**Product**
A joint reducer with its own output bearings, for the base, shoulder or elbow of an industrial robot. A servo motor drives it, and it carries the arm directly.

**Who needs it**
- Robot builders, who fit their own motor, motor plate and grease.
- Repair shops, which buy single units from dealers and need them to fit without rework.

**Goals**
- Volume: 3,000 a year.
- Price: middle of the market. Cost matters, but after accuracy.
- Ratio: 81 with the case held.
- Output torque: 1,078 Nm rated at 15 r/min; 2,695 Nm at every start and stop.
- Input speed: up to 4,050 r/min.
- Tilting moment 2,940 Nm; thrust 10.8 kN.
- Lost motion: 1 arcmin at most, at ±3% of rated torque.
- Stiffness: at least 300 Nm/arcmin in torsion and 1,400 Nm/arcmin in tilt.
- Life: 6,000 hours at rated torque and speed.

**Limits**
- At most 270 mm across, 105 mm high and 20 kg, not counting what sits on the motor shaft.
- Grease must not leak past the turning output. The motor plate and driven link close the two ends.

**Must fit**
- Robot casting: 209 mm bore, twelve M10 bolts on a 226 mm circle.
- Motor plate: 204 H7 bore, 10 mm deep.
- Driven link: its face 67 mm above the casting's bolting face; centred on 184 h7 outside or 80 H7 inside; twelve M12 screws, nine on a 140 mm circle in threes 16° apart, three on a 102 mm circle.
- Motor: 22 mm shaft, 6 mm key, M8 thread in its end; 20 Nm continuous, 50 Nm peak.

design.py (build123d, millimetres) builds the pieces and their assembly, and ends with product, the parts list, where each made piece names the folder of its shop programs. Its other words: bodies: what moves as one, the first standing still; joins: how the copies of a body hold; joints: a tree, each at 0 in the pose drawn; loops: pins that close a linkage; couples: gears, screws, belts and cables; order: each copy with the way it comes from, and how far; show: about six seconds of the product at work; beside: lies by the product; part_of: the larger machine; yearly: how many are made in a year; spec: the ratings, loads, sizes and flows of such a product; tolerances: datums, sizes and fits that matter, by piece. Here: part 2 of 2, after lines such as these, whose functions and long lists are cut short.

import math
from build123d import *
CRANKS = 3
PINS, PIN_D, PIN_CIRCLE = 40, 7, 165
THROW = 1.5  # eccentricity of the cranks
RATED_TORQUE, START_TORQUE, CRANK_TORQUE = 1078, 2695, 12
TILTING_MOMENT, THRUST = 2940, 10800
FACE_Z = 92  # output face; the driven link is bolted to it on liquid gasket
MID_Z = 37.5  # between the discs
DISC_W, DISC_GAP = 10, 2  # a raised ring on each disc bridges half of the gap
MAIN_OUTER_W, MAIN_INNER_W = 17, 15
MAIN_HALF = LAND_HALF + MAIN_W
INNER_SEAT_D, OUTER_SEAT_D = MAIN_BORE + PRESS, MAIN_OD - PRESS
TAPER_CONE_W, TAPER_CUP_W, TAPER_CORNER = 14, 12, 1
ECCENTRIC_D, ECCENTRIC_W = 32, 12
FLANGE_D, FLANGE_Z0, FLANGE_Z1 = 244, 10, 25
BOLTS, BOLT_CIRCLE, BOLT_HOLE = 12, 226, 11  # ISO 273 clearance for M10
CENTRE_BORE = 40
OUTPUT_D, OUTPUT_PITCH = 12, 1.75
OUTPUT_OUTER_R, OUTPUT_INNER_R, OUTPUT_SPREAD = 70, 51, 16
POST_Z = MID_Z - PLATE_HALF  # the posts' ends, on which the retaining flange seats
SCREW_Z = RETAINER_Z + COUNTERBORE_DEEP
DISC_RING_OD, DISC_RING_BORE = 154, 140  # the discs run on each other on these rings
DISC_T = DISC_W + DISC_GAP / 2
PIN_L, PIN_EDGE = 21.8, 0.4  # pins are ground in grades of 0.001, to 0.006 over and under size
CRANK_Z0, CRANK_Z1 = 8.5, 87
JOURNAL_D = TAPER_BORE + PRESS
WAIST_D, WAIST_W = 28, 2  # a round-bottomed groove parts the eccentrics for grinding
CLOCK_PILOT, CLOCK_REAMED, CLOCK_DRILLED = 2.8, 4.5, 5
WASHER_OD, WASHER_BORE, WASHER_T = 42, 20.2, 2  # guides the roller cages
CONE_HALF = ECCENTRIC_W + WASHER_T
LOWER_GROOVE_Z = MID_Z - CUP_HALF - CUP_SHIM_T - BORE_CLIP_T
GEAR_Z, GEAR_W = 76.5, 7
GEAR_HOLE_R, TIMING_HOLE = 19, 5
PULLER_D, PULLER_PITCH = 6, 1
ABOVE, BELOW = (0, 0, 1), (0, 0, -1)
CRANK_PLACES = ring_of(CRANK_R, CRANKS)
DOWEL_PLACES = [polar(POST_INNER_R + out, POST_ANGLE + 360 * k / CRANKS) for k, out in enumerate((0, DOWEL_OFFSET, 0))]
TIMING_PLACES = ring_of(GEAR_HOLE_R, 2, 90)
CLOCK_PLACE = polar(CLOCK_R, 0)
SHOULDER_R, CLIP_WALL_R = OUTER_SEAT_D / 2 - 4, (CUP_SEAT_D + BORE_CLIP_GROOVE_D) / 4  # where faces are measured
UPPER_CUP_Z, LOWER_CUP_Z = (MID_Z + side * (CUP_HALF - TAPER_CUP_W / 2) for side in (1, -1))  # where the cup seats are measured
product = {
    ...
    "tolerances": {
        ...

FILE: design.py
        "Retaining flange": {"general": "ISO 2768-mK", "datums": [[CENTRE_BORE / 2 + 2, 0, POST_Z], [INNER_SEAT_D / 2, 0, MID_Z - MAIN_HALF + MAIN_INNER_W / 2], [*CRANK_PLACES[0], LOWER_CUP_Z]],
                             "features": [{"at": [INNER_SEAT_D / 2, 0, MID_Z - MAIN_HALF + MAIN_INNER_W / 2], "size": "js5", "ra": 0.8},
                                          *[{"at": [*p, SCREW_Z], "size": [-0.006, 0.002], "position": 0.05} for p in DOWEL_PLACES],
                                          *[{"at": [*p, LOWER_CUP_Z], "size": "JS6", "position": 0.01} for p in CRANK_PLACES],
                                          *[{"at": [x + CLIP_WALL_R, y, LOWER_GROOVE_Z], "place": 0.05} for x, y in CRANK_PLACES]]},
        # The halves are screwed together; pin holes, cup seats and bearing seats are then finished through both, and the two stay a pair
        "together": [["Output carrier", "Retaining flange"]],
        # The lobes are ground from the three bores, to 0.006 in profile and Ra 0.4
        "Cycloid disc": {"general": "ISO 2768-fH", "datums": [[0, DISC_RING_BORE / 2, 0], [*CRANK_PLACES[0], DISC_W / 2], [*CRANK_PLACES[1], DISC_W / 2]],
                         "features": [*[{"at": [*p, DISC_W / 2], "size": [0, 0.007], "position": 0.006, "ra": 0.2} for p in CRANK_PLACES],
                                      {"at": [(DISC_RING_OD + DISC_RING_BORE) / 4, 0, DISC_T], "place": 0.01}]},
        # The eccentrics' position holds their throw to 0.002 and their phase to 0.08 degrees; the spline keeps within 0.03 degrees of them
        "Crankshaft": {"general": "ISO 2768-fH", "datums": [[(JOURNAL_D + WAIST_D) / 4, 0, MID_Z - ECCENTRIC_W], [JOURNAL_D / 2, 0, MID_Z - CONE_HALF - TAPER_CONE_W / 2], [*CLOCK_PLACE, CRANK_Z0 + CLOCK_REAMED / 2]],
                       "features": [*[{"at": [JOURNAL_D / 2, 0, MID_Z + side * (CONE_HALF + TAPER_CONE_W / 2)], "size": "h5", "position": 0.004, "ra": 0.4} for side in (1, -1)],
                                    *[{"at": [side * (THROW + ECCENTRIC_D / 2), 0, MID_Z + side * ECCENTRIC_W / 2], "size": [-0.006, 0], "position": 0.004, "ra": 0.1} for side in (1, -1)],
                                    {"at": [(JOURNAL_D + WAIST_D) / 4, 0, MID_Z + ECCENTRIC_W], "place": 0.02},
                                    {"at": [*CLOCK_PLACE, CRANK_Z0 + CLOCK_REAMED / 2], "size": "H7"}]},
        # Spline and teeth are both cut from the timing holes, and keep within 0.03 degrees of each other
        "Spur gear": {"general": "ISO 2768-fH", "datums": [[GEAR_HOLE_R + PULLER_D, 0, 0], *[[*p, GEAR_W / 2] for p in TIMING_PLACES]],
                      "features": [{"at": [*p, GEAR_W / 2], "size": "H7", "position": 0.02} for p in TIMING_PLACES]},
        "Ring pin": {"general": "ISO 2768-mK", "features": [{"at": [PIN_D / 2, 0, PIN_L / 2], "size": [-0.002, 0.002], "ra": 0.1}]},  # about its grade
        "Crank washer": {"general": "ISO 2768-mK", "datums": [[(WASHER_OD + WASHER_BORE) / 4, 0, 0]], "features": [{"at": [(WASHER_OD + WASHER_BORE) / 4, 0, WASHER_T], "place": 0.02}]},
    },
    "show": [{"move": {"crank 1": -20 * 360}, "seconds": 6, "steady": True}],
    "spec": {
        "size": [FLANGE_D, FLANGE_D, FACE_Z], "grams": 17400, "rpm": 4050,
        "mates": [["Case-1", f"PCD {BOLT_CIRCLE}"], ["Output carrier-1", f"PCD {2 * OUTPUT_OUTER_R}"], ["Output carrier-1", f"M{OUTPUT_D}"]],
        "work": [{"drive": "crank 1", "by": "motor", "out": "output", "travel": 360 / PINS, "newtons": 1000 * RATED_TORQUE, "rated": 1000 * CRANKS * CRANK_TORQUE}],
        "loads": [{"joint": "output", "newton_metres": START_TORQUE},
                  {"on": "Output carrier-1", "newtons": THRUST, "way": BELOW, "at": [0, 0, FACE_Z]},
                  {"on": "Output carrier-1", "newtons": TILTING_MOMENT, "way": BELOW, "at": [1000, 0, FACE_Z]}],  # on an arm of one metre
    },
}
